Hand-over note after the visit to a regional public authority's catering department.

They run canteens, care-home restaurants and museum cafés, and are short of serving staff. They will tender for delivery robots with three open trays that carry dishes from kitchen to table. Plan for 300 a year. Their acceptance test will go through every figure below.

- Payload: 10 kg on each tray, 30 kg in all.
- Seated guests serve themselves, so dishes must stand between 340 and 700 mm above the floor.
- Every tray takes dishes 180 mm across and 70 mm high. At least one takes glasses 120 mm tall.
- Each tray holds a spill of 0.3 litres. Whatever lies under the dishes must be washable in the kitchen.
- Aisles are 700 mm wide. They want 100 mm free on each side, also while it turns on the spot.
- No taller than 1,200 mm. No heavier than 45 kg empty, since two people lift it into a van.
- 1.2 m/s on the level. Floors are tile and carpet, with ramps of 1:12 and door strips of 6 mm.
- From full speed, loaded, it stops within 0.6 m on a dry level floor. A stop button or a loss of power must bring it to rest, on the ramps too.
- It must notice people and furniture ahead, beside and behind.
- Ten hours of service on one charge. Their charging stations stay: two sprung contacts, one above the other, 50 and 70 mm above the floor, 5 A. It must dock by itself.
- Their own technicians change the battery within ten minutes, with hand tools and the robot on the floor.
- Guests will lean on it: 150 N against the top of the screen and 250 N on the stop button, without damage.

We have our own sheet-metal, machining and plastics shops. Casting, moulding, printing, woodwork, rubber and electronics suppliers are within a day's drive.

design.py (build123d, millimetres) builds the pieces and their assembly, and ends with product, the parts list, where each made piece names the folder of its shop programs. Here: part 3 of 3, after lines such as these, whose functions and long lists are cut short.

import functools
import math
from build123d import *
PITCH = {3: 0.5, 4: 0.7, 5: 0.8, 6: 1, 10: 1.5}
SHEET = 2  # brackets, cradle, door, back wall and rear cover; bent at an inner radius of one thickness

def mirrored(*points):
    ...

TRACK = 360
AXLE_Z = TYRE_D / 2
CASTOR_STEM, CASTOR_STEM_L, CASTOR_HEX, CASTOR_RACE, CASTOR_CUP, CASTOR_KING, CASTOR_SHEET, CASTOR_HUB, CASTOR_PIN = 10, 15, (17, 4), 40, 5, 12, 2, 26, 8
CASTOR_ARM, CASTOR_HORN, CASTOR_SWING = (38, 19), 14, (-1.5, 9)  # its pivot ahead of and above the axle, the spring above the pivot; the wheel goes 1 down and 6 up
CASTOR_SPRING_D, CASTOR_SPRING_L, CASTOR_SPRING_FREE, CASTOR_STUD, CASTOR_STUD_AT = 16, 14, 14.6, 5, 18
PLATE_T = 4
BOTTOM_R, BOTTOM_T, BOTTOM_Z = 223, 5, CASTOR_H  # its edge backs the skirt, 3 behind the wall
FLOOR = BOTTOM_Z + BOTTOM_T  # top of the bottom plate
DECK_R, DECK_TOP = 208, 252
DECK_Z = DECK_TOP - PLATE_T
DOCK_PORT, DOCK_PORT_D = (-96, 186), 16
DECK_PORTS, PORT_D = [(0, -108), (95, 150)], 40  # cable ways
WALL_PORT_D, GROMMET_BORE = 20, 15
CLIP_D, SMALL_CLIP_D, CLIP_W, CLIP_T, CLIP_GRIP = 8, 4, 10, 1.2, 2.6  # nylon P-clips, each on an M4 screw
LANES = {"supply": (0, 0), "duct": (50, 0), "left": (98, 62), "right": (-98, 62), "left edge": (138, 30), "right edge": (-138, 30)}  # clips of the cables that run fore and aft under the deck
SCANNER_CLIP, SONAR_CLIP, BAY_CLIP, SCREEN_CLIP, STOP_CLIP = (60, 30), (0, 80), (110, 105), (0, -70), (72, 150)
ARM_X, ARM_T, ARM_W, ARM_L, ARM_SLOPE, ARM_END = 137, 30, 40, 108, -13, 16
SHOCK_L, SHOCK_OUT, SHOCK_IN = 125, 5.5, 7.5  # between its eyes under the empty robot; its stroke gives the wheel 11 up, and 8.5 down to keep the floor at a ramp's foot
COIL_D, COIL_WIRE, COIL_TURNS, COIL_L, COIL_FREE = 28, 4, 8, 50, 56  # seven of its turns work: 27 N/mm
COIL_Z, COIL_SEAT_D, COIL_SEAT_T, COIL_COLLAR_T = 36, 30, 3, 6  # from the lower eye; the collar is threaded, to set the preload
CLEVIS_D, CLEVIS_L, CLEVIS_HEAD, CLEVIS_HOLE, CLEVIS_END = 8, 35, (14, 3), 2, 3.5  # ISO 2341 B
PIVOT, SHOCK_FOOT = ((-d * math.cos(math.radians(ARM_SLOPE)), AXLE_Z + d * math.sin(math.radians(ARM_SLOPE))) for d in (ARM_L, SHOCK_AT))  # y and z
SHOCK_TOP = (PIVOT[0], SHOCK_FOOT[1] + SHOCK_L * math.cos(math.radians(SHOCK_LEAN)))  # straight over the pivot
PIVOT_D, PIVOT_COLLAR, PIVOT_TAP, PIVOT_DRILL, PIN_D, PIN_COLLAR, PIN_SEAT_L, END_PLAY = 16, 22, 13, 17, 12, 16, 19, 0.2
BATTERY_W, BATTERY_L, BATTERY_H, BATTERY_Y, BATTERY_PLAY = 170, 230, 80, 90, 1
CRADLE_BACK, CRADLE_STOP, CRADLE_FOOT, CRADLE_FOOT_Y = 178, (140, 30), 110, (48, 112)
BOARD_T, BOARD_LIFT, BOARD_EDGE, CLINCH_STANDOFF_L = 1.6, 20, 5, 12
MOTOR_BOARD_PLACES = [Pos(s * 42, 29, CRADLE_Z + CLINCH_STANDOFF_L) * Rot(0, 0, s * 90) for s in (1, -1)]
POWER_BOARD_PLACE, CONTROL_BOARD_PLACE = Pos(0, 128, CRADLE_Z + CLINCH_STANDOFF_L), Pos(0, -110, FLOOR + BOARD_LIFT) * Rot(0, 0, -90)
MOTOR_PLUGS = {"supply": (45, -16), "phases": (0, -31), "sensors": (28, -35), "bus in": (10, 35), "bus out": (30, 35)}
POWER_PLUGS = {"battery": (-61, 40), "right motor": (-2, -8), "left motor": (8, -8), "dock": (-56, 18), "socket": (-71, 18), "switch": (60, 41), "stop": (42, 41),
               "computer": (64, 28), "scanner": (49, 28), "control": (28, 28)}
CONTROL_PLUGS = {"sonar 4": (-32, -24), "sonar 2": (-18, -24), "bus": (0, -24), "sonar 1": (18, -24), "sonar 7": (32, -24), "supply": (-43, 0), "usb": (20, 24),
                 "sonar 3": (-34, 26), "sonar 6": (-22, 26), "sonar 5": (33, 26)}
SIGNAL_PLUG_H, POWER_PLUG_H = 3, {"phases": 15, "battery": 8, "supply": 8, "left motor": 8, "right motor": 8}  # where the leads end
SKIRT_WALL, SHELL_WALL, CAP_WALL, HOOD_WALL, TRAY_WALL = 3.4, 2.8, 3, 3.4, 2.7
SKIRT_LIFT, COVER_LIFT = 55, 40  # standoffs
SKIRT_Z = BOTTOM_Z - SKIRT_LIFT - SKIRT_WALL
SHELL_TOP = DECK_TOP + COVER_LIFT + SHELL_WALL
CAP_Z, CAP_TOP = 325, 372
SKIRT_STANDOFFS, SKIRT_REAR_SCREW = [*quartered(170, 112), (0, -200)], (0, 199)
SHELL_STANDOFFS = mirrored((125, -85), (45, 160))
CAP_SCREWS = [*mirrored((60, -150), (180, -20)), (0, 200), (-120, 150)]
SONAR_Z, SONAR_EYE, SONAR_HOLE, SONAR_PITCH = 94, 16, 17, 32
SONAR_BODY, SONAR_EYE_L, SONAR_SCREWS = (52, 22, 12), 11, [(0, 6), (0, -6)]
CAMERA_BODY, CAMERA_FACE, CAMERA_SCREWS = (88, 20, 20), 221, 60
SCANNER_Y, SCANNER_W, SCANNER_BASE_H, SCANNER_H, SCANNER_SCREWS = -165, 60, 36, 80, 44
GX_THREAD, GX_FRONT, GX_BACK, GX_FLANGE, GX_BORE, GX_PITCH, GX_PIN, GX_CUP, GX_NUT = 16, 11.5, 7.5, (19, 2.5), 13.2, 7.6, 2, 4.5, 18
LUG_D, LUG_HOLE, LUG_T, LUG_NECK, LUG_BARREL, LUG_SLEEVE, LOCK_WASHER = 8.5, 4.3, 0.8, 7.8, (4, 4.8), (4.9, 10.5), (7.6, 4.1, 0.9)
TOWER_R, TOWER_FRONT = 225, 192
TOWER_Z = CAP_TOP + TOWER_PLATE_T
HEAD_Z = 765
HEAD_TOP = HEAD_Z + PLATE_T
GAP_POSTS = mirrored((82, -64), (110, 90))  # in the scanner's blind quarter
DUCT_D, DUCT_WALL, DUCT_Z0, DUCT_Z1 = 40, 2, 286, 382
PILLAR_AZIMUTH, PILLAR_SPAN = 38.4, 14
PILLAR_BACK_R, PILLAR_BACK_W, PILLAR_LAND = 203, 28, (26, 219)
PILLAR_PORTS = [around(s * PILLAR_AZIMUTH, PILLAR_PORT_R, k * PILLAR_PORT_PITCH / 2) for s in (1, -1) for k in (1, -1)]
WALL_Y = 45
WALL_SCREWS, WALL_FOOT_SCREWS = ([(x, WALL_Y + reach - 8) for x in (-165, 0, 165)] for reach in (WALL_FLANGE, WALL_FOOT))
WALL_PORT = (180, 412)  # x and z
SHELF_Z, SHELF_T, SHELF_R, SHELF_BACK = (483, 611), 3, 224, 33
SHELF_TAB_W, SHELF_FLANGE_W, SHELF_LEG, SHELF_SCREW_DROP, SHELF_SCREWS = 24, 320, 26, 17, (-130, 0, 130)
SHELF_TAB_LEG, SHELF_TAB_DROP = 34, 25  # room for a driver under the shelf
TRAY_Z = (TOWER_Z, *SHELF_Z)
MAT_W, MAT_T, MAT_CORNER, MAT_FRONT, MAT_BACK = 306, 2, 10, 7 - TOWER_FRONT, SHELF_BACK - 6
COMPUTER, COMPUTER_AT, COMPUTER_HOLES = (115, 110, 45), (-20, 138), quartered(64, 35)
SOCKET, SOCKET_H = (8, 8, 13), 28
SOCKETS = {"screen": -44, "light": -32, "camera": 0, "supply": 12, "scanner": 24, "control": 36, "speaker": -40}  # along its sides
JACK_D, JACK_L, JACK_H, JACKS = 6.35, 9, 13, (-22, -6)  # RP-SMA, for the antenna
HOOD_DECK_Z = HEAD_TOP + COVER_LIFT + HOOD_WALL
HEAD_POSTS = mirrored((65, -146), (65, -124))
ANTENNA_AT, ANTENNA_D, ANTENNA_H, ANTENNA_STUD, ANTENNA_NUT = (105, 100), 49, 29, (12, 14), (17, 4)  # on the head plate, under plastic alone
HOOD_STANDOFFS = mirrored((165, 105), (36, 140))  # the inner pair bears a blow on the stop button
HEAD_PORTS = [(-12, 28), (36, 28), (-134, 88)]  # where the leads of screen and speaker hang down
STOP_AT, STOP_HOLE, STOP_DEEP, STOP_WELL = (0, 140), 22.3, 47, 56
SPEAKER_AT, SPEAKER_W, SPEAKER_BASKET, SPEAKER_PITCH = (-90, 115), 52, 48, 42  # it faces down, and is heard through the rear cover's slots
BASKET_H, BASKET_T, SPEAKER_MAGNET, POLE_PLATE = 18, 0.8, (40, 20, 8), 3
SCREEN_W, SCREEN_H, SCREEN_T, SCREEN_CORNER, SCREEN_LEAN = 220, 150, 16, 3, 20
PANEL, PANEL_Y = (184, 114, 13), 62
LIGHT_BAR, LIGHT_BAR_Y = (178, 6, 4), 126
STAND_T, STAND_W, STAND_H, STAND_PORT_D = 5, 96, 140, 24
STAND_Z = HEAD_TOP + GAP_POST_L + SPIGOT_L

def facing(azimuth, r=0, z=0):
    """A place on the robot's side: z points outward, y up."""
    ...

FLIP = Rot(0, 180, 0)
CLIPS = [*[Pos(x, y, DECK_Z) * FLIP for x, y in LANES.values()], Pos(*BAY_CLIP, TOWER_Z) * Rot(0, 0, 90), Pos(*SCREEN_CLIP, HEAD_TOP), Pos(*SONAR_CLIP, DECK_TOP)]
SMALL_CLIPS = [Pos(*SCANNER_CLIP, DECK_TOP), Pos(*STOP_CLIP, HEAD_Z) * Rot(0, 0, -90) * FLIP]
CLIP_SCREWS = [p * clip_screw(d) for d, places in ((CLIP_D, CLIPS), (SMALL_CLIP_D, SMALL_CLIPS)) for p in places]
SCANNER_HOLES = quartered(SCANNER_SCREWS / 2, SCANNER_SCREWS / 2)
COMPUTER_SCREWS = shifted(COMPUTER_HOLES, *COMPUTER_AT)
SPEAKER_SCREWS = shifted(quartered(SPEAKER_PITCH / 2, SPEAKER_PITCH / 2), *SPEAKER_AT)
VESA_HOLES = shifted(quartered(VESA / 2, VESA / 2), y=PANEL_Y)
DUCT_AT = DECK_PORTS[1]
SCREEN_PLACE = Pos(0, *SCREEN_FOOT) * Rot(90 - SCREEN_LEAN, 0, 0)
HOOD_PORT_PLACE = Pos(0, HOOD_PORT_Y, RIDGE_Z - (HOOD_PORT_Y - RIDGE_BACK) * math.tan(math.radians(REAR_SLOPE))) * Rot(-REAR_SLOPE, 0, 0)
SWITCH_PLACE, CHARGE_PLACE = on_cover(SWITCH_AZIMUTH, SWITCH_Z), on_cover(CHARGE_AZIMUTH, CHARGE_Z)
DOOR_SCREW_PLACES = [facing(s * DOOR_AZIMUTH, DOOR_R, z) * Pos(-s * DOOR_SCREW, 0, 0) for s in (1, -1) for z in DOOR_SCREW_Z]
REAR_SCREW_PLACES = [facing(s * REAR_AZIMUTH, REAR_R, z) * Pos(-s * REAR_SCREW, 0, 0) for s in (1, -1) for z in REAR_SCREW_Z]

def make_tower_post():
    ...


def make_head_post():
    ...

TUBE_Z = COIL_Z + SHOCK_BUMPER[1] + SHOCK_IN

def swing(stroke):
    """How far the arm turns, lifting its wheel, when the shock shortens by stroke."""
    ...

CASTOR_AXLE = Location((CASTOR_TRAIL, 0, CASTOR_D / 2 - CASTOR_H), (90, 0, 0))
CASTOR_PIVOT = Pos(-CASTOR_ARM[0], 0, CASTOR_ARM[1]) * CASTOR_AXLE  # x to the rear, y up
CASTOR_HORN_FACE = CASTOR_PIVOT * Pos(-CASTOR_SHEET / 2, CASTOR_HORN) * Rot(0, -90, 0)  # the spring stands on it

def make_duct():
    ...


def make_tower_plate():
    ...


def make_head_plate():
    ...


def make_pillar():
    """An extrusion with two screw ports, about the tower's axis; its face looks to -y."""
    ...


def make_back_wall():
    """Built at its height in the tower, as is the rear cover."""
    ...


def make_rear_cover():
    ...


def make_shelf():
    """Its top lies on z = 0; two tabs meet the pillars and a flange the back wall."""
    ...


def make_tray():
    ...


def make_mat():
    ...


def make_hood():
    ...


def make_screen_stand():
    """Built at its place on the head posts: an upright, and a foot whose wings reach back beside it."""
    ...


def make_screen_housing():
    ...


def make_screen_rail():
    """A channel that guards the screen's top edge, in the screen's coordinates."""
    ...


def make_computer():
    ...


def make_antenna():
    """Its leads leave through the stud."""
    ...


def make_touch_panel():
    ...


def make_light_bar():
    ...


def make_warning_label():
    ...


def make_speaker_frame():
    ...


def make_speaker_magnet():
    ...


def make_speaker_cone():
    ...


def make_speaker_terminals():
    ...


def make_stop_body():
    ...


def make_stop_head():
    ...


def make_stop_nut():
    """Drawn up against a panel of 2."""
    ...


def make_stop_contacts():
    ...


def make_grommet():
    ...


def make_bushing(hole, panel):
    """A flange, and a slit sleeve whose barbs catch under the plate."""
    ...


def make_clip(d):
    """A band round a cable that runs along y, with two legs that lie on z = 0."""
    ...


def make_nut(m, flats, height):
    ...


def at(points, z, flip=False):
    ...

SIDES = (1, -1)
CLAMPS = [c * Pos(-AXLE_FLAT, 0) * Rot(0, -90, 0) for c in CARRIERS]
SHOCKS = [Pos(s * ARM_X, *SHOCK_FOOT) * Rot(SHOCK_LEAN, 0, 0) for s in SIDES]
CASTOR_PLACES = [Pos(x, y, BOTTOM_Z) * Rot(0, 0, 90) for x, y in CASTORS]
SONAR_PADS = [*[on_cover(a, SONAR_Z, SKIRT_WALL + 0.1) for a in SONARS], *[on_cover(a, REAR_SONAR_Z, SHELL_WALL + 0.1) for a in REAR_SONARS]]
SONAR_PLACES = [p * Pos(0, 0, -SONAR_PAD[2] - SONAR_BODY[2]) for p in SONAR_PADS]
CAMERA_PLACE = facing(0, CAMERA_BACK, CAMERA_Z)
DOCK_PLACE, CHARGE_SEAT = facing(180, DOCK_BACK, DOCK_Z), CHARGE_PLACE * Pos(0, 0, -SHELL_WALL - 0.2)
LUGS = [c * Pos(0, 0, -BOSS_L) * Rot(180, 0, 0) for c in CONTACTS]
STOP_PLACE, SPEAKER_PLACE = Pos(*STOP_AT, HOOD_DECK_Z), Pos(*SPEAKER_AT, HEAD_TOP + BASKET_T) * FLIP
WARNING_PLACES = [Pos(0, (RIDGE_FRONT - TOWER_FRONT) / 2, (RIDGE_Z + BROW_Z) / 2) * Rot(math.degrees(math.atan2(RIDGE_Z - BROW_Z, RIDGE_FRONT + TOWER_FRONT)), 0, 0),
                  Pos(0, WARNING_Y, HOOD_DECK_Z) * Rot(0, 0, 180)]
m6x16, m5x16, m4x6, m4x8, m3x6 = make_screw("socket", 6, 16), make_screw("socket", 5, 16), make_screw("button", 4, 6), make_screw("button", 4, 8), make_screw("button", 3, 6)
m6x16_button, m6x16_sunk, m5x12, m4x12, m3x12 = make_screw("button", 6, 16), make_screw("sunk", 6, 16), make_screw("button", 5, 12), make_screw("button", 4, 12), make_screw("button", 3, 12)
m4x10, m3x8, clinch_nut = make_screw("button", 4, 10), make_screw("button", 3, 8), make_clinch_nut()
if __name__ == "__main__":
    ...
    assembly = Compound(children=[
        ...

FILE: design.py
        *(at([*SKIRT_STANDOFFS, SKIRT_REAR_SCREW], SKIRT_Z, True) + at(SHELL_STANDOFFS, SHELL_TOP) + at(CAP_SCREWS, CAP_TOP - CAP_WALL, True) + at(HOOD_STANDOFFS, HOOD_DECK_Z)) * m4x8,  # Cover screw
        *(at(GAP_POSTS, DECK_TOP) * make_tower_post()),  # Tower post
        *(at(HEAD_POSTS, HEAD_TOP) * make_head_post()),  # Head post
        *(at(GAP_POSTS, DECK_Z, True) + at(HEAD_POSTS, HEAD_Z, True) + at(HEAD_POSTS, STAND_Z + STAND_T)) * m6x16_button,  # Tower post screw
        Pos(0, 0, CAP_TOP) * make_tower_plate(),  # Tower plate-1
        *(at(GAP_POSTS, TOWER_Z) * m6x16_sunk),  # Tower screw
        Pos(*DUCT_AT, DUCT_Z0) * make_duct(),  # Cable duct-1
        *[Rot(0, 0, s * PILLAR_AZIMUTH) * Pos(0, 0, TOWER_Z) for s in SIDES] * make_pillar(),  # Pillar
        *(at(PILLAR_PORTS, CAP_TOP, True) + at(PILLAR_PORTS, HEAD_TOP)) * m5x16,  # Pillar screw
        Pos() * make_back_wall(),  # Back wall-1
        *(at(WALL_SCREWS, HEAD_Z - SHEET, True) + [p * Pos(0, 0, -2 * SHEET) * FLIP for p in REAR_SCREW_PLACES]) * clinch_nut,  # Wall nut
        *(at(WALL_FOOT_SCREWS + COMPUTER_SCREWS, TOWER_Z + SHEET) * m4x6),  # Bay screw
        facing(0, -WALL_Y) * Pos(*WALL_PORT) * make_grommet(),  # Wall grommet-1
        Pos(*COMPUTER_AT, TOWER_Z) * make_computer(),  # Computer-1
        Pos() * make_rear_cover(),  # Rear cover-1
        *(REAR_SCREW_PLACES * m4x8),  # Rear cover screw
        *[Pos(0, 0, z) for z in SHELF_Z] * make_shelf(),  # Shelf
        *[facing(0, SHELF_T - WALL_Y, z - SHELF_SCREW_DROP) * Pos(x, 0) for z in SHELF_Z for x in SHELF_SCREWS] * clinch_nut,  # Shelf nut
        *[facing(180, WALL_Y + SHEET, z - SHELF_SCREW_DROP) * Pos(x, 0) for z in SHELF_Z for x in SHELF_SCREWS] * m4x8,  # Shelf back screw
        *[facing(s * PILLAR_AZIMUTH, PILLAR_BACK_R - SHELF_T, z - SHELF_TAB_DROP) * FLIP for z in SHELF_Z for s in SIDES] * m5x12,  # Shelf tab screw
        *[Pos(0, 0, z) for z in TRAY_Z] * make_tray(),  # Tray
        *[Pos(0, 0, z + TRAY_WALL) for z in TRAY_Z] * make_mat(),  # Mat
        Pos(0, 0, HEAD_Z) * make_head_plate(),  # Head plate-1
        *(at(WALL_SCREWS, HEAD_TOP) * m4x10),  # Head plate screw
        *(at(HEAD_PORTS, HEAD_TOP) * make_bushing(WALL_PORT_D, PLATE_T)),  # Head bushing
        Pos(*ANTENNA_AT, HEAD_TOP) * make_antenna(),  # Antenna-1
        Pos(*ANTENNA_AT, HEAD_Z) * FLIP * make_nut(ANTENNA_STUD[0], *ANTENNA_NUT),  # Antenna nut-1
        SPEAKER_PLACE * make_speaker_frame(),  # Speaker frame-1
        SPEAKER_PLACE * make_speaker_magnet(),  # Speaker magnet-1
        SPEAKER_PLACE * make_speaker_cone(),  # Speaker cone-1
        SPEAKER_PLACE * make_speaker_terminals(),  # Speaker terminals-1
        *(at(SPEAKER_SCREWS, HEAD_TOP + BASKET_T) * m3x6),  # Speaker screw
        Pos() * make_hood(),  # Hood-1
        HOOD_PORT_PLACE * make_bushing(WALL_PORT_D, HOOD_WALL),  # Hood bushing-1
        *(WARNING_PLACES * make_warning_label()),  # Warning label
        STOP_PLACE * make_stop_body(),  # Stop button body-1
        STOP_PLACE * make_stop_head(),  # Stop button head-1
        STOP_PLACE * Pos(0, 0, 2 - HOOD_WALL) * make_stop_nut(),  # Stop button nut-1
        STOP_PLACE * make_stop_contacts(),  # Stop button contacts-1
        Pos() * make_screen_stand(),  # Screen stand-1
        SCREEN_PLACE * make_screen_housing(),  # Screen housing-1
        SCREEN_PLACE * make_screen_rail(),  # Screen rail-1
        SCREEN_PLACE * Pos(0, PANEL_Y, SCREEN_T - PANEL[2]) * make_touch_panel(),  # Touch panel-1
        SCREEN_PLACE * Pos(0, LIGHT_BAR_Y, SCREEN_T - LIGHT_BAR[2]) * make_light_bar(),  # Light bar-1
        *[SCREEN_PLACE * p for p in at(VESA_HOLES, -STAND_T, True)] * m4x12,  # Screen screw
        *(CLIPS * make_clip(CLIP_D)),  # Cable clip
        *(SMALL_CLIPS * make_clip(SMALL_CLIP_D)),  # Small cable clip
        *[p * Pos(0, 0, CLIP_GRIP) for p in CLIP_SCREWS] * m4x8,  # Clip screw
    ])

    def some(name, *numbers):
        return [f"{name}-{k}" for k in numbers]

    def span(name, last, first=1):
        return some(name, *range(first, last + 1))

    def place(location, x=0, y=0, z=0):
        return [round(v, 3) for v in (location * Pos(x, y, z)).position]

    def way(location, z=1):
        return [round(z * v, 6) for v in location.z_axis.direction]

    def made(folder, material, finish, **more):
        return {"folder": folder, "material": material, "finish": finish, **more}

    def bought(name, material, finish, grams, **more):
        return {"bought": name, "material": material, "finish": finish, "grams": grams, **more}

    def thread(d, start, end, x=0, y=0, male=False, pitch=None):
        return {"male": male, "d": d, "pitch": pitch or PITCH[d], "from": [x, y, start], "to": [x, y, end]}

    def standoff(m, length, grams):
        name = f"male-female hexagon standoff M{m} x {length} + {2 * m}, {5.5 if m == 3 else 7} across flats, brass"
        return bought(name, "brass", "brass", grams, threads=[thread(m, round(-1.5 * PITCH[m], 2), -2 * m, male=True), thread(m, length, length - 2 * m)])

    def bushing(hole, panel, grams):
        return bought(f"nylon snap bushing for a {hole} mm hole, {panel:.1f} mm panel", "pa6", "black plastic", grams)

    def put(copies, way_in, travel, **more):
        return {"put": [copies] if isinstance(copies, str) else copies, "from": list(way_in), "travel": travel, **more}

    def hinge(name, on, moves, x, centre, **more):
        return {"name": name, "type": "hinge", "on": on, "moves": moves, "at": [x, *[round(v, 3) for v in centre]], "axis": [1, 0, 0], **more}

    def first(*copies):
        return {"put": list(copies)}

    ABOVE, BELOW, FRONT, BEHIND = (0, 0, 1), (0, 0, -1), (0, -1, 0), (0, 1, 0)
    WHITE, WHITE_PAINT, BLACK_PAINT = "#f1f1ec plastic", "#f1f1ec paint", "black paint"
    STEEL, SHEET_STEEL, ALUMINIUM, SHEET_ALUMINIUM, PROFILE = "mild steel S235", "steel DC01", "aluminium 6061-T6", "aluminium 5052-H32", "aluminium 6063-T6"
    MOTOR = "hub servo motor 6.5 inch, 24 V, 150 W and 10 N m peak, 5 N m rated, sealed, with tyre 165 x 45, Hall sensors, encoder of 4096 steps, thermistor and plugged leads"
    CASTOR = (f"sprung swivel castor 65 x 22, soft rubber tread, ball bearing in the wheel and double ball race, M10 x 15, 60 kg; trailing arm on a polyurethane spring "
              f"{CASTOR_SPRING_D} x {CASTOR_SPRING_FREE} free, 295 N/mm and rising, which is 40 at the wheel; travel 7")
    SHOCK = (f"coil-over shock absorber, {SHOCK_L + SHOCK_OUT:g} between eyes of {PIN_D} and {CLEVIS_D}, stroke {SHOCK_OUT + SHOCK_IN:g}, oil damped 1000 N s/m, with bump stop and preload collar; "
             f"spring {COIL_WIRE} x {COIL_D} x {COIL_FREE} free, 27 N/mm")
    LUG = "crimp ring terminal M4, blue, 1.5-2.5 mm2"
    CHARGE = "GX aviation connector, 16 mm panel socket, 3 pins, 125 V, 7 A"
    BUSH_STRIP = "mild steel strip with sintered bronze and PTFE lining"
    SWITCH = "round rocker switch, hole 20, on-off, 10 A 30 V DC, for panels to 3.2"
    SPEAKER = "full-range loudspeaker 52 x 52 x 32, 4 ohm, 5 W"
    STOP = "emergency stop button 22 mm, 30 mm head, twist release, 2 NC"
    HANDS = [("left", 1, 1), ("right", 2, -1)]  # the robot's own left is +x

    def mount_steps(side, k, s):
        """Post and block are screwed together through the bottom plate."""
        return [{"group": f"{side} post", "steps": [first(f"Pivot post-{k}"), put(f"Shock pin-{k}", (s, 0, 0), 25)]}, put(f"@{side} post", ABOVE, 15),
                {"group": f"{side} block", "steps": [first(f"Pivot block-{k}"), put(f"Pivot pin-{k}", (s, 0, 0), 25)]}, put(f"@{side} block", BELOW, 20), put(some("Block screw", k, k + 2), BELOW, 70)]

    def drive_steps(side, k, s):
        """Arm, shock and motor slide on from the side, onto their two pins."""
        out, back, end = (s, 0, 0), (-s, 0, 0), way(CLAMPS[k - 1])
        return [{"group": f"{side} drive", "steps": [
                    first(f"Carrier-{k}"), put(f"Bush-{2 * k - 1}", back, 15), put(f"Bush-{2 * k}", out, 15),
                    put([f"Shock {part}-{k}" for part in ("body", "rod", "bumper", "spring")], way(Rot(-ARM_SLOPE, 0, 0)), 35), put(f"Clevis pin-{k}", out, 40), put(f"Split pin-{k}", ABOVE, 20),
                    put([f"Motor stator-{k}", f"Motor wheel-{k}", f"Tyre-{k}"], out, 40), put(f"Axle clamp-{k}", end, 90), put(span("Clamp screw", 4 * k, 4 * k - 3), end, 90)]},
                put(f"@{side} drive", out, 115), put(some("Pivot washer", k, k + 2), out, 10), put(some("Pivot screw", k, k + 2), out, 20)]

    def sonar_steps(*numbers):
        return [put(copies, way(SONAR_PADS[k - 1], -1), travel) for k in numbers
                for copies, travel in ((f"Sonar pad-{k}", 10), (f"Ultrasonic module-{k}", 20), (span("Sonar screw", 2 * k, 2 * k - 1), 25))]

    def shelf_steps(k):
        return [{"group": f"shelf {k}", "steps": [first(f"Shelf-{k}"), put(span("Shelf nut", 3 * k, 3 * k - 2), FRONT, 10)]}, put(f"@shelf {k}", ABOVE, 340),
                put(span("Shelf back screw", 3 * k, 3 * k - 2), BEHIND, 30),
                *[put(f"Shelf tab screw-{2 * k - 1 + i}", way(facing(s * PILLAR_AZIMUTH), -1), 60) for i, s in enumerate(SIDES)], put(f"Tray-{k + 1}", ABOVE, 320)]

    def cable(d, *corners, bend=4.2, fast=0, on="chassis", finish="black rubber"):
        """Straight runs with round corners; its first points, as many as fast, move with the body named."""
        points = [Vector(*corner) for corner in corners]
        ways = [(b - a).normalized() for a, b in zip(points, points[1:])]
        through = [(points[0], ways[0])]
        for corner, u, v in zip(points[1:], ways, ways[1:]):
            reach = bend * d * math.tan(math.radians(u.get_angle(v)) / 2)
            through += [(corner - u * reach, u), (corner + v * reach, v)]
        through.append((points[-1], ways[-1]))
        return {"d": d, "finish": finish, "through": [[on if k < fast else "chassis", [round(c, 2) for c in p], [round(c, 4) for c in u]] for k, (p, u) in enumerate(through)]}

    def drop(plugs, board, name, z, aside=0):
        """The last two corners of a cable that comes down onto a plug from the height z."""
        x, y, end = place(board, *plugs[name], BOARD_T + (SIGNAL_PLUG_H if plugs is CONTROL_PLUGS else POWER_PLUG_H.get(name, SIGNAL_PLUG_H)))
        return [(x + aside, y, z), (x + aside, y, end)]

    def to_power(name, z, aside=0):
        return drop(POWER_PLUGS, POWER_BOARD_PLACE, name, z, aside)

    def to_motor(k, name, z):
        return drop(MOTOR_PLUGS, MOTOR_BOARD_PLACES[k - 1], name, z)

    def to_control(name, z):
        return drop(CONTROL_PLUGS, CONTROL_BOARD_PLACE, name, z)

    def lane(name, dx, dz, *ys):
        """Corners under the deck, in line with a clip; dx and dz from its middle."""
        return [(LANES[name][0] + dx, y, DECK_Z - IN_CLIP + dz) for y in ys]

    def from_hub(side, s, y, dx, front):
        """Out of the axle, and up to its clip in a bow that takes the arm's swing."""
        x = LANES[side][0] + s * dx
        return [(s * (ARM_X - ARM_T / 2 + 8), y, AXLE_Z), (x, y, AXLE_Z), (x, y + 22, 135), (x, y + 112, 190), *lane(side, s * dx, 0, y + 100, front)]

    def from_sonar(k, z):
        top = place(SONAR_PLACES[k - 1], SONAR_PITCH / 2 * (-1) ** k, SONAR_BODY[1] / 2, SONAR_BODY[2] / 2)
        return [top, (*top[:2], z)]

    def from_rear_sonar(k, side, dx, dz):
        """From the module's back, over the deck and through its clip, and down the front port."""
        x, z, port = SONAR_CLIP[0] + dx, DECK_TOP + IN_CLIP + dz, DECK_PORTS[0][1] - dz
        return [*[place(SONAR_PLACES[k - 1], side * SONAR_PITCH / 2, 0, -back) for back in (0, 16)], (x, SONAR_CLIP[1] + 40, z), (x, port, z), (x, port, 200 + 5 * dx), *to_control(f"sonar {k}", 165)]

    def socket(name, lead):
        """The last two corners of a cable that runs straight into the computer's side."""
        return [(COMPUTER_AT[0] + COMPUTER[0] / 2 + x, COMPUTER_AT[1] + SOCKETS[name], SOCKET_Z) for x in (lead, -SOCKET[0])]

    def to_computer(name, dx, dy, z):
        """From the height z, up the duct."""
        x, y = DUCT_AT[0] + dx, DUCT_AT[1] + dy
        return [(x, y, z), (x, y, SOCKET_Z), *socket(name, 12)]

    def from_screen(x, y, z, port):
        """From the screen's back, into the hood, through the clip and down one of the head plate's ports."""
        inside, low = place(HOOD_PORT_PLACE, x, 0, -40), HEAD_TOP + IN_CLIP
        return [place(SCREEN_PLACE, 0, y, z), place(SCREEN_PLACE, x, y, -30), place(HOOD_PORT_PLACE, 1.5 * x, 0, 32), inside, (*inside[:2], low), (x, SCREEN_CLIP[1] + 20, low), (*port, UNDER_HOOD)]

    def to_bay(name, dx):
        """Through the back wall's grommet and the clip behind it."""
        y, z = BAY_CLIP[1] + dx, TOWER_Z + IN_CLIP
        return [(WALL_PORT[0] + dx, 22, WALL_PORT[1]), (WALL_PORT[0] + dx, 85 + dx, WALL_PORT[1]), (BAY_CLIP[0] + 25, y, z), (BAY_CLIP[0] - 22, y, z), *socket(name, 22)]

    IN_CLIP, IN_SMALL_CLIP = CLIP_D / 2 + CLIP_T, SMALL_CLIP_D / 2 + CLIP_T
    SOCKET_Z, UNDER_HOOD, HANG_Y, SCANNER_BACK, TAGS_Y = TOWER_Z + SOCKET_H, HOOD_DECK_Z - 14, (SHELF_BACK + WALL_Y) / 2, SCANNER_Y + SCANNER_W / 2, 1.5 - SPEAKER_BASKET / 2
    STOP_WIRES, STOP_LEAD_END = 8 - STOP_DEEP, -72
    HANGING = [(42, 684), (100, 688), (165, 646), (195, 625), (212, 550), (199, 485)]  # x and z, in front of the back wall
    RED, GREY, YELLOW = "red rubber", "grey rubber", "yellow rubber"

    # Rails. Battery: 25.6 V, 30 A fuse on the power board, then a shunt, whose gauge counts the charge in and out.
    # Charging: 5 A from the dock contacts or the socket, each through its own 7 A fuse, diodes and relay, and with its own sense input. The scanner finds the dock; the robot turns, and backs until that input rises.
    # Only then does the control board close the dock's relay; it opens it when the gauge counts no charge. The socket's relay is held by the charger itself, through a third pin that its plug bridges to plus.
    # Drive rail: 25.6 V, through two relays in series and a 10 A fuse to each motor board, on 1.5 mm2 cores. Each coil hangs on one NC contact of the stop button (RUN A, RUN B) and on an enable of its own.
    # The first relay closes onto 47 ohm (0.5 A, 0.4 s), the second bridges that. Both contacts are sensed, and with one welded the robot does not start. A diode leads braking current back past them.
    # 12 V, 3 A and 5 V, 3 A: step-down converters on the power board, behind the power switch and a 5 A fuse.
    # Logic rail: 25.6 V, 1 A fuse, behind the power switch; it feeds the stop button, and reaches the motor boards in the CAN lead, with RUN A and RUN B.
    # Brake: a relay on each motor board shorts the windings when it drops. Its coil is fed by RUN A; a gate needs RUN A, RUN B and the controller's release to switch it on and to free the gate drivers.
    # So either contact of the stop button, or a loss of power, brakes without any firmware: the robot stops, and on a ramp of 1:12 it creeps at under 0.1 m/s.
    # Each hub motor: three half bridges on its motor board, 8 A peak, tripped at 12 A; its Hall sensors, encoder and thermistor: that board's 5 V and inputs. Both leads leave the hollow axle.
    # Motor boards: CAN from the control board. Sonars: the control board's 5 V and inputs. Control board: 5 V rail, USB to the computer. A knock is known by its inertial sensor and the motor currents.
    # Scanner: 12 V rail, data to the computer. Computer: 12 V rail. Camera, touch panel, light bar and speaker: the computer's sockets. Antenna: two coaxial leads to its jacks.
    # Sockets of one series and pin count have one pinning, so that no plug fits where it does harm.
    cables = [
        cable(8, *[(0, CRADLE_BACK + 18, z) for z in (FLOOR + BATTERY_H, 226)], *to_power("battery", 226), bend=3.6, finish=RED),
        cable(7, *to_power("left motor", 222)[::-1], *to_motor(1, "supply", 222), bend=3.4, finish=RED),
        cable(7, *to_power("right motor", 222)[::-1], *to_motor(2, "supply", 222), bend=3.4, finish=RED),
        # Motor phases and motor sensors
        *[cable(5, *from_hub(side, s, -1.7, -1.5, 26), *to_motor(k, "phases", 218), bend=3.6, fast=3, on=f"{side} carrier") for side, k, s in HANDS],
        *[cable(3, *from_hub(side, s, 2.6, 2.5, 38), *to_motor(k, "sensors", 212), bend=5, fast=3, on=f"{side} carrier", finish=GREY) for side, k, s in HANDS],
        # To the control board: CAN with the logic rail, its supply and the power board's signals, the sonars
        cable(4, *to_motor(2, "bus out", 212)[::-1], (-7, -50, 212), *to_control("bus", 165), finish=GREY),
        cable(4, *to_motor(2, "bus in", 210)[::-1], *to_motor(1, "bus out", 210), finish=GREY),
        cable(5, *to_power("control", 232)[::-1], *lane("supply", -1.5, 0, 50, CONTROL_BOARD_PLACE.position.Y - CONTROL_PLUGS["supply"][0]), to_control("supply", 0)[1]),
        *[cable(3, *from_sonar(k, z), *to_control(f"sonar {k}", z), finish=GREY) for k, z in ((1, 150), (2, 140))],
        *[cable(3, *from_sonar(k + 2, 200), *lane(f"{side} edge", -s * 2, 0, 120, -34), (s * 45, -42, 225), *to_control(f"sonar {k + 2}", 170), finish=GREY) for side, k, s in HANDS],
        *[cable(3, *from_rear_sonar(*lead), finish=GREY) for lead in ((5, 1, 0, 1.8), (6, 1, 1.6, -1), (7, -1, -1.6, -1))],
        cable(3, (8, SCANNER_BACK, 272), (8, DECK_PORTS[0][1], 272), (8, DECK_PORTS[0][1], 225), *lane("supply", 2.5, 0, -45, 50), *to_power("scanner", 222)),
        # Up the duct: camera, stop button, the computer's supply, scanner data, the control board's USB
        cable(4, place(CAMERA_PLACE), place(CAMERA_PLACE, z=-30), (36, -135, 232), *lane("duct", 2, 0, -70, 45), *to_computer("camera", 5, -10, 222)),
        cable(4, *to_power("stop", 224)[::-1], (DUCT_AT[0] + 5, DUCT_AT[1], 224), *[(x, STOP_CLIP[1], HEAD_Z - IN_SMALL_CLIP) for x in (DUCT_AT[0] + 5, 46)],
              (46, STOP_CLIP[1], 705), place(STOP_PLACE, 0, 24, STOP_LEAD_END - 35), place(STOP_PLACE, 0, 24, STOP_LEAD_END), finish=YELLOW),
        cable(5, *to_power("computer", 208)[::-1], *to_computer("supply", -4, -4, 232), bend=3.6),
        cable(4, (18, SCANNER_BACK, 264), (18, -112, 264), *[(SCANNER_CLIP[0], y, DECK_TOP + IN_SMALL_CLIP) for y in (-70, 90)], *to_computer("scanner", -10, 4, 262), bend=3.6),
        cable(4, *to_control("usb", 190)[::-1], *lane("duct", -2, 0, -35, 60), (58, 152, 236), *to_computer("control", 0, 11, 230)),
        # Single wires: a pair to each contact of the stop button, power switch, dock contacts, charge socket, speaker
        *[cable(1.5, place(STOP_PLACE, s, 24, STOP_LEAD_END), place(STOP_PLACE, s * 5, 24, STOP_WIRES), place(STOP_PLACE, s * 5, 13, STOP_WIRES), finish=YELLOW) for s in SIDES],
        *[cable(1.5, *[place(STOP_PLACE, s * x, y, z) for x, y, z in ((1, 22.5, STOP_LEAD_END), (1, 22.5, -60), (5, -25, -60), (5, -25, STOP_WIRES), (5, -13, STOP_WIRES))], bend=3.2, finish=YELLOW) for s in SIDES],
        *[cable(2.5, place(SWITCH_PLACE, 0, s * 3.5, -22), place(SWITCH_PLACE, 0, s * 3.5, -42), (188, 15, 200 + s * 2), (160, -22, 228 + s * 2), *lane("left edge", 1.5, s * 1.3, -5, 60), (146, 135, 212 + s * 2),
                (105, 180, 208 + s * 2), *to_power("switch", 208 + s * 2, -s * 2), finish=RED) for s in SIDES],  # with slack, so that the switch pulls out to its tabs
        *[cable(3.5, *[place(lug, x, 0, LUG_BARREL[0] / 2) for x in (LUG_NECK + LUG_BARREL[1] - LUG_T, 45)], *[(DOCK_PORT[0], DOCK_PORT[1] + s * 2, z) for z in (62 + s * 4, 212 + s * 2)],
                *to_power("dock", 212 + s * 2, s * 2 - 2), finish=colour) for lug, s, colour in zip(LUGS, SIDES, (RED, "black rubber"))],
        *[cable(d, *[place(CHARGE_SEAT * Rot(0, 0, pin), GX_PITCH / 2, 0, z) for z in (-GX_BACK - GX_CUP, -42)], *to_power("socket", z, aside), finish=colour)
          for d, pin, z, aside, colour in ((2.5, 30, 213, 0, RED), (2.5, 270, 206, -4, "black rubber"), (1.5, 150, 219, 4, YELLOW))],
        *[cable(2, *[place(SPEAKER_PLACE, s * 3, TAGS_Y, -BASKET_H - up) for up in (1.5, 12)], *[(HEAD_PORTS[2][0] - s * 1.5, HEAD_PORTS[2][1] + s * 1.5, z) for z in (HEAD_TOP + BASKET_H + 12, SOCKET_Z + s * 2)],
                *[(COMPUTER_AT[0] - COMPUTER[0] / 2 + x, COMPUTER_AT[1] + SOCKETS["speaker"], SOCKET_Z + s * 2) for x in (-20, SOCKET[0])]) for s in SIDES],
        # The antenna's leads, down the rear bay
        *[cable(2.8, *[(ANTENNA_AT[0], ANTENNA_AT[1] + s * 1.6, z) for z in (HEAD_TOP, 715)], *[(COMPUTER_AT[0] + COMPUTER[0] / 2 + x, COMPUTER_AT[1] + y, z) for x, z in (
            (JACK_L + 28, 460), (JACK_L + 28, TOWER_Z + JACK_H), (JACK_L, TOWER_Z + JACK_H))], bend=5) for s, y in zip((-1, 1), JACKS)],
        # The leads of touch panel and light bar hang in the top bay and run down the back wall; a clip at each end takes a pull on them
        cable(5, *from_screen(-1.5, PANEL_Y, SCREEN_T - PANEL[2], HEAD_PORTS[0]), (*HEAD_PORTS[0], 745), *[(x, HANG_Y, z) for x, z in HANGING], (WALL_PORT[0] + 4, HANG_Y, 452), *to_bay("screen", -1.5)),
        cable(3, *from_screen(2.5, LIGHT_BAR_Y, SCREEN_T - LIGHT_BAR[2], HEAD_PORTS[1]), (*HEAD_PORTS[1], 697), *[(x + 6, HANG_Y, z + 3) for x, z in HANGING[1:]],
              (WALL_PORT[0] + 10, HANG_Y, 452), *to_bay("light", 2.5), bend=7),
    ]

    product = {
        "name": "Restaurant delivery robot with three trays",
        "yearly": 300,
        "pieces": {
            "Bottom plate": made("bottom_plate", STEEL, BLACK_PAINT),
            "Deck": made("deck", SHEET_ALUMINIUM, BLACK_PAINT),
            "Chassis post": made("chassis_post", ALUMINIUM, "aluminium"),
            "Tower post": made("tower_post", ALUMINIUM, "black anodised aluminium"),
            "Head post": made("head_post", ALUMINIUM, "aluminium"),
            "Pivot post": made("pivot_post", ALUMINIUM, "aluminium"),
            "Pivot block": made("pivot_block", ALUMINIUM, "aluminium"),
            "Pivot pin": made("pivot_pin", "steel C45", "blackened steel"),
            "Shock pin": made("shock_pin", "steel C45", "blackened steel"),
            "Carrier": made("carrier", ALUMINIUM, "aluminium"),
            "Axle clamp": made("axle_clamp", "structural steel S355", "zinc steel"),
            "Cradle": made("cradle", SHEET_ALUMINIUM, "aluminium"),
            "Door": made("door", SHEET_ALUMINIUM, WHITE_PAINT),
            "Sonar pad": made("sonar_pad", "ABS", "black plastic"),
            "Camera bracket": made("camera_bracket", SHEET_STEEL, BLACK_PAINT),
            "Dock bracket": made("dock_bracket", SHEET_STEEL, BLACK_PAINT),
            "Dock block": made("dock_block", "acetal (POM)", "black plastic"),
            "Dock contact": made("dock_contact", "brass C360", "nickel"),
            "Motor board": made("motor_board", "FR4", "green"),
            "Power board": made("power_board", "FR4", "green"),
            "Control board": made("control_board", "FR4", "green"),
            "Skirt": made("skirt", "ABS", WHITE),
            "Waist ring": made("waist_ring", PROFILE, "#dd5a16 paint"),
            "Base shell": made("base_shell", "ABS", WHITE),
            "Scanner bezel": made("scanner_bezel", "ABS", "black plastic"),
            "Cap": made("cap", "ABS", WHITE),
            "Cable duct": made("duct", "PVC", "black plastic"),
            "Tower plate": made("tower_plate", SHEET_ALUMINIUM, WHITE_PAINT),
            "Pillar": made("pillar", PROFILE, WHITE_PAINT),
            "Back wall": made("back_wall", SHEET_ALUMINIUM, "#777d76 paint"),
            "Rear cover": made("rear_cover", SHEET_ALUMINIUM, WHITE_PAINT),
            "Shelf": made("shelf", SHEET_ALUMINIUM, WHITE_PAINT),
            "Tray": made("tray", "ABS", WHITE),
            "Mat": made("mat", "silicone", "black rubber"),
            "Head plate": made("head_plate", SHEET_ALUMINIUM, WHITE_PAINT),
            "Hood": made("hood", "ABS", WHITE),
            "Screen stand": made("screen_stand", SHEET_ALUMINIUM, BLACK_PAINT),
            "Screen housing": made("screen_housing", "ABS", "black plastic"),
            "Screen rail": made("screen_rail", PROFILE, "aluminium"),
            "Motor stator": bought(MOTOR, "steel and copper", "steel", 1250),
            "Motor wheel": bought(MOTOR, "aluminium with neodymium magnets", "black paint", 1350),
            "Tyre": bought(MOTOR, "rubber", "black rubber", 300),
            "Bush": bought("flanged composite bush 16 x 18 x 12, flange 24", BUSH_STRIP, "tin-plated steel", 6.29),
            "Shock body": bought(SHOCK, "aluminium, with oil", "black anodised aluminium", 55),
            "Shock rod": bought(SHOCK, "hard-chromed steel", "chrome", 60),
            "Shock bumper": bought(SHOCK, "rubber", "black rubber", 1),
            "Shock spring": bought(SHOCK, "spring steel", "#c0281e paint", 57),
            "Clevis pin": bought("clevis pin ISO2341 B 8 x 35, 2 mm cross hole, zinc-plated", "free-cutting steel", "zinc steel", 17.24),
            "Split pin": bought("opened split pin ISO1234 2 x 16, in 8 mm pin, zinc-plated steel", "mild steel", "zinc steel", 0.416, flexible=True),
            "Pivot washer": bought("large or penny washer M6, 25 x 1.5, zinc steel", "mild steel", "zinc steel", 5.4),
            "Castor stem": bought(CASTOR, "zinc steel", "zinc steel", 60, threads=[thread(CASTOR_STEM, 0, CASTOR_STEM_L, male=True)]),
            "Castor fork": bought(CASTOR, "zinc steel", "zinc steel", 105),
            "Castor arm": bought(CASTOR, "zinc steel", "zinc steel", 75),
            "Castor spring": bought(CASTOR, "polyurethane rubber", "#c98a1b rubber", 3.3),
            "Castor wheel": bought(CASTOR, "rubber", "grey rubber", 80),
            "Battery": bought("LiFePO4 battery pack 25.6 V 20 Ah, 30 A, with protection board (BMS) and thermistor, XT60 lead", "cells in a plastic case", "#1c6fd0 plastic", 4700),
            "Battery pad": bought("self-adhesive foam strip 40 x 12, 160 long", "foam", "black foam", 12),
            "Charge socket shell": bought(CHARGE, "zinc alloy, nickel plated", "nickel", 9.6, threads=[thread(GX_THREAD, 0, GX_FRONT, male=True, pitch=1)]),
            "Charge socket insert": bought(CHARGE, "phenolic", "black plastic", 1.2),
            "Charge socket pins": bought(CHARGE, "brass, silver plated", "brass", 1.36),
            "Charge socket nut": bought(CHARGE, "brass, nickel plated", "nickel", 1.4, threads=[thread(GX_THREAD, 2, 4, pitch=1)]),
            "Ring terminal": bought(LUG, "copper, tinned", "tin", 0.74),
            "Ring terminal sleeve": bought(LUG, "pvc", "blue plastic", 0.09),
            "Spring lock washer": bought("spring lock washer M4, DIN 127 B, 4.1 x 7.6 x 0.9", "zinc steel", "zinc steel", 0.186),
            "Ultrasonic module": bought("ultrasonic ranging module, two 16 mm transducers, 5 V 0.1 W", "abs", "black plastic", 22),
            "Depth camera": bought("structured-light depth camera 88 x 20 x 20, USB, 5 V 2.4 W", "aluminium", "black plastic", 60, threads=[thread(3, 0, 6, *p) for p in mirrored((CAMERA_SCREWS / 2, 0))]),
            "Laser scanner": bought("laser scanner 905 nm, 270 degrees, 25 m, 60 x 60 x 80, 12 V 3 W", "pc", "black plastic", 250, threads=[thread(3, 0, 6, *p) for p in SCANNER_HOLES]),
            "Computer": bought("fanless computer with radio on two RP-SMA jacks and audio amplifier, 12 V 15 W", "aluminium", "dark grey paint", 650),
            "Antenna": bought("screw-mount MIMO antenna for 2.4 and 5 GHz, 49 x 29, stud M12 x 1, two coaxial leads with RP-SMA plugs", "abs", "black plastic", 60,
                              threads=[thread(ANTENNA_STUD[0], 0, -ANTENNA_STUD[1], male=True, pitch=1)]),
            "Antenna nut": bought("thin panel nut M12x1, hexagon 17, 4 thick, brass", "brass", "nickel", 4.95, threads=[thread(ANTENNA_STUD[0], 0, ANTENNA_NUT[1], pitch=1)]),
            "Touch panel": bought("touch display 8.4 inch, USB-C, 5 V 4 W, VESA 75", "glass and steel", "#0c0e10 plastic", 380, threads=[thread(4, 0, 7, x, y - PANEL_Y) for x, y in VESA_HOLES]),
            "Light bar": bought("LED status light bar 178 x 6, 5 V 1 W", "pc", "#c9cbc2 plastic", 8),
            "Warning label": bought("self-adhesive vinyl label 140 x 30, laminated, printed: Do not lean, robot tips over", "pvc", "yellow plastic", 1.7),
            "Speaker frame": bought(SPEAKER, "zinc steel", "zinc steel", 67),
            "Speaker magnet": bought(SPEAKER, "hard ferrite", "black ferrite", 37),
            "Speaker cone": bought(SPEAKER, "paper", "black paper", 1.4, flexible=True),
            "Speaker terminals": bought(SPEAKER, "tinned brass on fibre board", "tin", 0.4),
            "Power switch body": bought(SWITCH, "pa6", "black plastic", 4.1),
            "Power switch rocker": bought(SWITCH, "pc", "black plastic", 1.6),
            "Stop button body": bought(STOP, "pa6", "yellow plastic", 14, threads=[thread(22, -13, -0.5, male=True, pitch=1.5)]),
            "Stop button head": bought(STOP, "pa6", "red plastic", 9),
            "Stop button nut": bought(STOP, "pa6", "grey plastic", 4, threads=[thread(22, -8, -2, pitch=1.5)]),
            "Stop button contacts": bought(STOP, "pa6", "grey plastic", 28),
            "Deck bushing": bushing(PORT_D, PLATE_T, 2.2),
            "Dock bushing": bushing(DOCK_PORT_D, BOTTOM_T, 0.8),
            "Head bushing": bushing(WALL_PORT_D, PLATE_T, 1),
            "Hood bushing": bushing(WALL_PORT_D, HOOD_WALL, 1),
            "Wall grommet": bought("rubber grommet for a 20 mm hole, 20 x 15, 2 mm panel", "rubber", "black rubber", 1.7, flexible=True),
            "Cable clip": bought(f"nylon P-clip {CLIP_D} mm, 10 wide, M4, black", "pa6", "black plastic", 0.75, flexible=True),
            "Small cable clip": bought(f"nylon P-clip {SMALL_CLIP_D} mm, 10 wide, M4, black", "pa6", "black plastic", 0.5, flexible=True),
            "Board standoff": standoff(3, BOARD_LIFT, 4.45),
            "Skirt standoff": standoff(4, SKIRT_LIFT, 19.8),
            "Cover standoff": standoff(4, COVER_LIFT, 14.4),
            "Castor nut": {"bought": "ISO4032 M10"},
            **{name: {"bought": standard} for standard, names in {
                "ISO2338 5x20": ["Dowel"],
                "ISO4762 M6x65": ["Block screw"],
                "ISO4762 M6x16": ["Chassis post screw"],
                "ISO4762 M5x16": ["Clamp screw", "Pillar screw"],
                "ISO4762 M4x16": ["Dock screw"],
                "ISO10642 M6x16": ["Tower screw"],
                "ISO7380 M6x16": ["Tower post screw"],
                "ISO7380 M6x12": ["Pivot screw"],
                "ISO7380 M5x12": ["Shelf tab screw"],
                "ISO7380 M4x12": ["Screen screw"],
                "ISO7380 M4x10": ["Head plate screw"],
                "ISO7380 M4x8": ["Clip screw", "Cover screw", "Door screw", "Rear cover screw", "Shelf back screw", "Terminal screw"],
                "ISO7380 M4x6": ["Bracket screw", "Bay screw"],
                "ISO7380 M3x12": ["Contact screw"],
                "ISO7380 M3x8": ["Scanner screw"],
                "ISO7380 M3x6": ["Board screw", "Sensor screw", "Speaker screw"],
                "TAPPING 2.9x19": ["Sonar screw"],
                "STANDOFF M3x12": ["Cradle standoff"],
                "CLINCH M4": ["Dock nut", "Door nut", "Wall nut", "Shelf nut"]}.items() for name in names},
        },
        "bodies": {
            "chassis": ["Bottom plate-1"],
            **{f"{side} carrier": [*[f"{name}-{k}" for name in ("Carrier", "Axle clamp", "Motor stator", "Clevis pin", "Split pin")], *span("Bush", 2 * k, 2 * k - 1), *span("Clamp screw", 4 * k, 4 * k - 3)] for side, k, s in HANDS},
            **{f"{side} wheel": [f"Motor wheel-{k}", f"Tyre-{k}"] for side, k, s in HANDS},
            **{f"{side} shock": [f"Shock body-{k}"] for side, k, s in HANDS},
            **{f"{side} shock rod": [f"Shock rod-{k}", f"Shock bumper-{k}"] for side, k, s in HANDS},
            **{f"castor {k}": [f"Castor fork-{k}"] for k in (1, 2, 3, 4)},
            **{f"castor arm {k}": [f"Castor arm-{k}"] for k in (1, 2, 3, 4)},
            **{f"castor wheel {k}": [f"Castor wheel-{k}"] for k in (1, 2, 3, 4)},
            "rocker": ["Power switch rocker-1"],
            "stop head": ["Stop button head-1"],
        },
        # Every thread is locked: screws by a nylon patch (DIN 267-28), standoffs and nuts by threadlocker. Neither is listed as a join
        "joins": [
            *[[copy, f"{seat}-{k}", "press"] for k in (1, 2) for seat, copies in (
                ("Pivot post", [f"Shock pin-{k}"]), ("Pivot block", [f"Pivot pin-{k}"]), ("Carrier", span("Bush", 2 * k, 2 * k - 1))) for copy in copies],
            *[[dowel, "Bottom plate-1", "press"] for dowel in span("Dowel", 4)],
            *[[nut, "Dock bracket-1", "press"] for nut in span("Dock nut", 3)],  # these nuts and standoffs clinch: the sheet flows into a groove in their shank
            *[[copy, "Cradle-1", "press"] for copy in span("Door nut", 4) + span("Cradle standoff", 12)],
            *[[nut, "Back wall-1", "press"] for nut in span("Wall nut", 9)],
            *[[f"Shelf nut-{k}", f"Shelf-{(k + 2) // 3}", "press"] for k in range(1, 7)],
            *[[copy, panel, "snap"] for name, count, panel in (("Deck bushing", 2, "Deck-1"), ("Dock bushing", 1, "Bottom plate-1"), ("Wall grommet", 1, "Back wall-1"), ("Head bushing", 3, "Head plate-1"),
                                                              ("Hood bushing", 1, "Hood-1"), ("Power switch body", 1, "Base shell-1")) for copy in span(name, count)],
            *[[pad, "Skirt-1", "glue"] for pad in span("Sonar pad", 4)], *[[pad, "Base shell-1", "glue"] for pad in span("Sonar pad", 7, 5)],
            *[[label, "Hood-1", "glue"] for label in span("Warning label", 2)],
            ["Battery pad-1", "Door-1", "glue"], ["Waist ring-1", "Skirt-1", "glue"], ["Scanner bezel-1", "Base shell-1", "glue"], ["Cable duct-1", "Tower plate-1", "glue"],
            ["Tray-1", "Tower plate-1", "glue"], ["Tray-2", "Shelf-1", "glue"], ["Tray-3", "Shelf-2", "glue"],  # closed pans, on transfer tape, which is drawn with no thickness
            *[[f"Mat-{k}", f"Tray-{k}", "rests"] for k in (1, 2, 3)],
            ["Charge socket insert-1", "Charge socket shell-1", "crimp"], ["Screen rail-1", "Screen housing-1", "glue"], ["Light bar-1", "Screen housing-1", "glue"],
        ],
        "joints": [
            # The floor sets the place of each arm, against its spring
            *[joint for side, k, s in HANDS for joint in (
                hinge(f"{side} suspension", "chassis", f"{side} carrier", s * ARM_X, PIVOT, range=[swing(-SHOCK_OUT), swing(SHOCK_IN)], holds_by="load"),
                hinge(f"{side} shock", "chassis", f"{side} shock", s * ARM_X, SHOCK_TOP),
                {"name": f"{side} stroke", "type": "slide", "on": f"{side} shock", "moves": f"{side} shock rod", "at": place(SHOCKS[k - 1], z=TUBE_Z), "axis": way(SHOCKS[k - 1]), "range": [-SHOCK_OUT, SHOCK_IN]},
                hinge(f"{side} wheel", f"{side} carrier", f"{side} wheel", s * TRACK / 2, (0, AXLE_Z)))],
            *[joint for k, c in enumerate(CASTOR_PLACES, 1) for joint in (
                {"name": f"castor swivel {k}", "type": "hinge", "on": "chassis", "moves": f"castor {k}", "at": place(c), "axis": [0, 0, 1]},
                hinge(f"castor swing {k}", f"castor {k}", f"castor arm {k}", c.position.X, place(c * CASTOR_PIVOT)[1:], range=list(CASTOR_SWING), holds_by="load"),
                hinge(f"castor roll {k}", f"castor arm {k}", f"castor wheel {k}", c.position.X, place(c * CASTOR_AXLE)[1:]))],
            {"name": "power switch", "type": "hinge", "on": "chassis", "moves": "rocker", "at": place(SWITCH_PLACE), "axis": way(SWITCH_PLACE * Rot(0, -90, 0)), "range": [0, 20], "holds_by": ["Power switch rocker-1", "Power switch body-1"]},
            {"name": "stop button", "type": "slide", "on": "chassis", "moves": "stop head", "at": place(STOP_PLACE), "axis": [0, 0, -1], "range": [0, 5], "holds_by": ["Stop button head-1", "Stop button body-1"]},
        ],
        "loops": [{"between": [f"{side} shock rod", f"{side} carrier"], "at": place(SHOCKS[k - 1]), "axis": [1, 0, 0]} for side, k, s in HANDS],
        "stops": [*[{"joint": f"{side} suspension", "at": swing(end), "between": [f"Shock {part}-{k}", f"Shock body-{k}"]} for side, k, s in HANDS for end, part in ((-SHOCK_OUT, "rod"), (SHOCK_IN, "bumper"))],
                  *[{"joint": f"castor swing {k}", "at": end, "between": [f"Castor arm-{k}", f"Castor fork-{k}"]} for k in (1, 2, 3, 4) for end in CASTOR_SWING]],
        "springs": [*[{"copy": f"Shock spring-{k}", "from": [f"{side} shock rod", place(SHOCKS[k - 1], z=COIL_Z)], "to": [f"{side} shock", place(SHOCKS[k - 1], z=COIL_Z + COIL_L)]} for side, k, s in HANDS],
                    *[{"copy": f"Castor spring-{k}", "from": [f"castor arm {k}", place(c * CASTOR_HORN_FACE)], "to": [f"castor {k}", place(c * CASTOR_HORN_FACE, z=CASTOR_SPRING_L)]}
                      for k, c in enumerate(CASTOR_PLACES, 1)]],
        "drives": [{"joint": f"{side} wheel", "by": [f"Motor stator-{k}", f"Motor wheel-{k}"], "rated": 5, "peak": 10, "speed": 834} for side, k, s in HANDS],
        "rolls": {"along": [0, -1, 0], "wheels": [*[[f"{side} wheel", f"Tyre-{k}"] for side, k, s in HANDS], *[[f"castor roll {k}", f"Castor wheel-{k}"] for k in (1, 2, 3, 4)]]},
        "tools": [{"on": f"Tray-{k}", "at": [0, (SHELF_BACK - TOWER_FRONT) / 2, z + TRAY_WALL + MAT_T], "payload_kg": 10} for k, z in enumerate(TRAY_Z, 1)],
        "carries": [{"on": [tray], "newtons": 100} for tray in span("Tray", 3)],
        "cables": cables,
        # The robot is built on a stand. On the floor, the rear door opens the battery, its plug and the fuses.
        # The tower comes off after two countersunk screws in the rear bay and the two screws under its front posts; two of its leads unplug behind the door and three at the computer.
        # The stop button's contact blocks unclip in the rear bay, to free the hood.
        # Cables are laid before each clip is screwed down
        "order": [
            first("Bottom plate-1"), put([*span("Dowel", 4), "Dock bushing-1"], ABOVE, 20),
            *[step for side, k, s in HANDS for step in mount_steps(side, k, s)],
            put(span("Chassis post", 2), ABOVE, 20), put(span("Chassis post screw", 2), BELOW, 25),
            *[put([f"Castor {part}-{k}" for part in ("stem", "fork", "arm", "spring", "wheel")], BELOW, 110) for k in (1, 2, 3, 4)], put(span("Castor nut", 4), ABOVE, 20),
            *[step for side, k, s in HANDS for step in drive_steps(side, k, s)],
            put(span("Skirt standoff", 5), BELOW, 90), put(span("Board standoff", 4), ABOVE, 20), put("Control board-1", ABOVE, 20), put(span("Board screw", 16, 13), ABOVE, 20),
            {"group": "dock bracket", "steps": [first("Dock bracket-1"), put(span("Dock nut", 2), FRONT, 30), put("Dock nut-3", ABOVE, 10)]}, put("@dock bracket", BELOW, 20), put(span("Bracket screw", 6, 5), BELOW, 65),
            {"group": "dock", "steps": [first("Dock block-1"), put(span("Dock contact", 2), BEHIND, 25), put(span("Contact screw", 4), FRONT, 20),
                                        *[put([f"Ring terminal-{k}", f"Ring terminal sleeve-{k}"], FRONT, 10) for k in (1, 2)], put(span("Spring lock washer", 2), FRONT, 10), put(span("Terminal screw", 2), FRONT, 15)]},
            put("@dock", BEHIND, 30), put(span("Dock screw", 2), BEHIND, 30),
            {"group": "cradle", "steps": [
                first("Cradle-1"), put(span("Cradle standoff", 12), BELOW, 20), *[put(span("Door nut", 2 * k + 2, 2 * k + 1), way(DOOR_SCREW_PLACES[2 * k], -1), 6) for k in (0, 1)],
                put([*span("Motor board", 2), "Power board-1"], ABOVE, 20), put(span("Board screw", 12), ABOVE, 30)]},
            put("@cradle", ABOVE, 170), put(span("Bracket screw", 4), ABOVE, 130),
            {"group": "deck", "steps": [
                first("Deck-1"), put(span("Deck bushing", 2), ABOVE, 15), put("Laser scanner-1", ABOVE, 15), put(span("Scanner screw", 4), BELOW, 15),
                put(span("Tower post", 4), ABOVE, 15), put(span("Tower post screw", 4), BELOW, 25),
                put("Camera bracket-1", BELOW, 15), put(span("Bracket screw", 8, 7), BELOW, 80), put("Depth camera-1", FRONT, 15), put(span("Sensor screw", 2), BEHIND, 15),
                put([*span("Cover standoff", 4), "Cable clip-9", "Small cable clip-1"], ABOVE, 20), put(some("Clip screw", 9, 10), ABOVE, 20), put(span("Cable clip", 6), BELOW, 20), put(span("Clip screw", 6), BELOW, 20)]},
            put("@deck", ABOVE, 90), put(span("Chassis post screw", 8, 3), ABOVE, 30),
            {"group": "skirt", "steps": [first("Skirt-1"), put("Waist ring-1", ABOVE, 15), *sonar_steps(1, 2, 3, 4)]},
            put("@skirt", BELOW, 190), put(span("Cover screw", 6), BELOW, 30),
            {"group": "shell", "steps": [first("Base shell-1"), put([f"Charge socket {part}-1" for part in ("shell", "insert", "pins")], way(CHARGE_PLACE, -1), 20), put("Charge socket nut-1", way(CHARGE_PLACE), 15),
                                         *sonar_steps(5, 6, 7)]},
            put("@shell", ABOVE, 215), put(span("Cover screw", 10, 7), ABOVE, 20), put("Scanner bezel-1", ABOVE, 50),
            put(["Power switch body-1", "Power switch rocker-1"], way(SWITCH_PLACE), 30),

            {"group": "tower", "steps": [
                first("Tower plate-1"), put(span("Pillar", 2), ABOVE, 15), put(span("Pillar screw", 4), BELOW, 25),
                put("Cap-1", BELOW, 15), put(span("Cover screw", 16, 11), BELOW, 60), put("Cable duct-1", ABOVE, 100),
                {"group": "back wall", "steps": [
                    first("Back wall-1"), put(span("Wall nut", 3), BELOW, 10), *[put(span("Wall nut", 3 * k + 6, 3 * k + 4), way(REAR_SCREW_PLACES[3 * k], -1), 6) for k in (0, 1)],
                    put("Wall grommet-1", FRONT, 12)]},
                put("@back wall", ABOVE, 15), put(["Computer-1", "Cable clip-7"], ABOVE, 15), put([*span("Bay screw", 7), "Clip screw-7"], ABOVE, 50)]},
            put("@tower", ABOVE, 100), put(span("Tower screw", 4), ABOVE, 25), put("Tray-1", ABOVE, 400), *shelf_steps(1), *shelf_steps(2),
            {"group": "head", "steps": [
                first("Head plate-1"), put(span("Head bushing", 3), ABOVE, 15), put([f"Speaker {part}-1" for part in ("frame", "magnet", "cone", "terminals")], ABOVE, 40), put(span("Speaker screw", 4), ABOVE, 15),
                put("Cable clip-8", ABOVE, 15), put("Clip screw-8", ABOVE, 15), put("Small cable clip-2", BELOW, 15), put("Clip screw-11", BELOW, 15),
                put([*span("Head post", 4), *span("Cover standoff", 8, 5), "Antenna-1"], ABOVE, 20), put("Antenna nut-1", BELOW, 15), put(span("Tower post screw", 8, 5), BELOW, 25)]},
            put("@head", ABOVE, 45), put([*span("Pillar screw", 8, 5), *span("Head plate screw", 3)], ABOVE, 25),
            {"group": "hood", "steps": [
                first("Hood-1"), put("Hood bushing-1", way(HOOD_PORT_PLACE), 15), put(["Stop button body-1", "Stop button head-1"], ABOVE, 20),
                *[put(f"Warning label-{k}", way(p), 10) for k, p in enumerate(WARNING_PLACES, 1)],
                put("Stop button nut-1", BELOW, 55), put("Stop button contacts-1", BELOW, 45)]},
            put("@hood", ABOVE, 135), put(span("Cover screw", 20, 17), ABOVE, 15), put("Screen stand-1", ABOVE, 15), put(span("Tower post screw", 12, 9), ABOVE, 25),
            {"group": "screen", "steps": [
                first("Screen housing-1"), put(["Touch panel-1", "Light bar-1"], way(SCREEN_PLACE), 20), put("Screen rail-1", way(SCREEN_PLACE * Rot(-90, 0, 0)), 15)]},
            put("@screen", way(SCREEN_PLACE), 40), put(span("Screen screw", 4), way(SCREEN_PLACE, -1), 15),
            put("Rear cover-1", BEHIND, 190), *[put(span("Rear cover screw", 3 * k + 3, 3 * k + 1), way(REAR_SCREW_PLACES[3 * k]), 15) for k in (0, 1)],
            put("Battery-1", BEHIND, 260), {"group": "door", "steps": [first("Door-1"), put("Battery pad-1", FRONT, 35)]}, put("@door", BEHIND, 40),
            *[put(span("Door screw", 2 * k + 2, 2 * k + 1), way(DOOR_SCREW_PLACES[2 * k]), 15) for k in (0, 1)],
            {"put": span("Mat", 3), "path": [[0, 0, 20], [0, -60, 0]]},
        ],
        "show": [{"move": {"roll": 900}, "seconds": 2.4}, {"light": True, "seconds": 0.8},
                 {"move": {"roll": 820, **{f"castor swivel {k}": 180 for k in (1, 2, 3, 4)}}, "seconds": 0.8}, {"move": {"roll": 520}, "seconds": 2}],
        "spec": {"size": [460, 463, 1051], "grams": 35000, "volts": 25.6, "watts": 45, "run_hours": 10,
                 "loads": [{"on": "Screen housing-1", "newtons": 150, "way": way(SCREEN_PLACE, -1), "at": place(SCREEN_PLACE, 0, STAND_H, SCREEN_T)},  # a shove on the screen
                           {"on": "Stop button body-1", "newtons": 250, "way": list(BELOW), "at": place(STOP_PLACE, z=11)}]},  # a blow on the stop button
    }
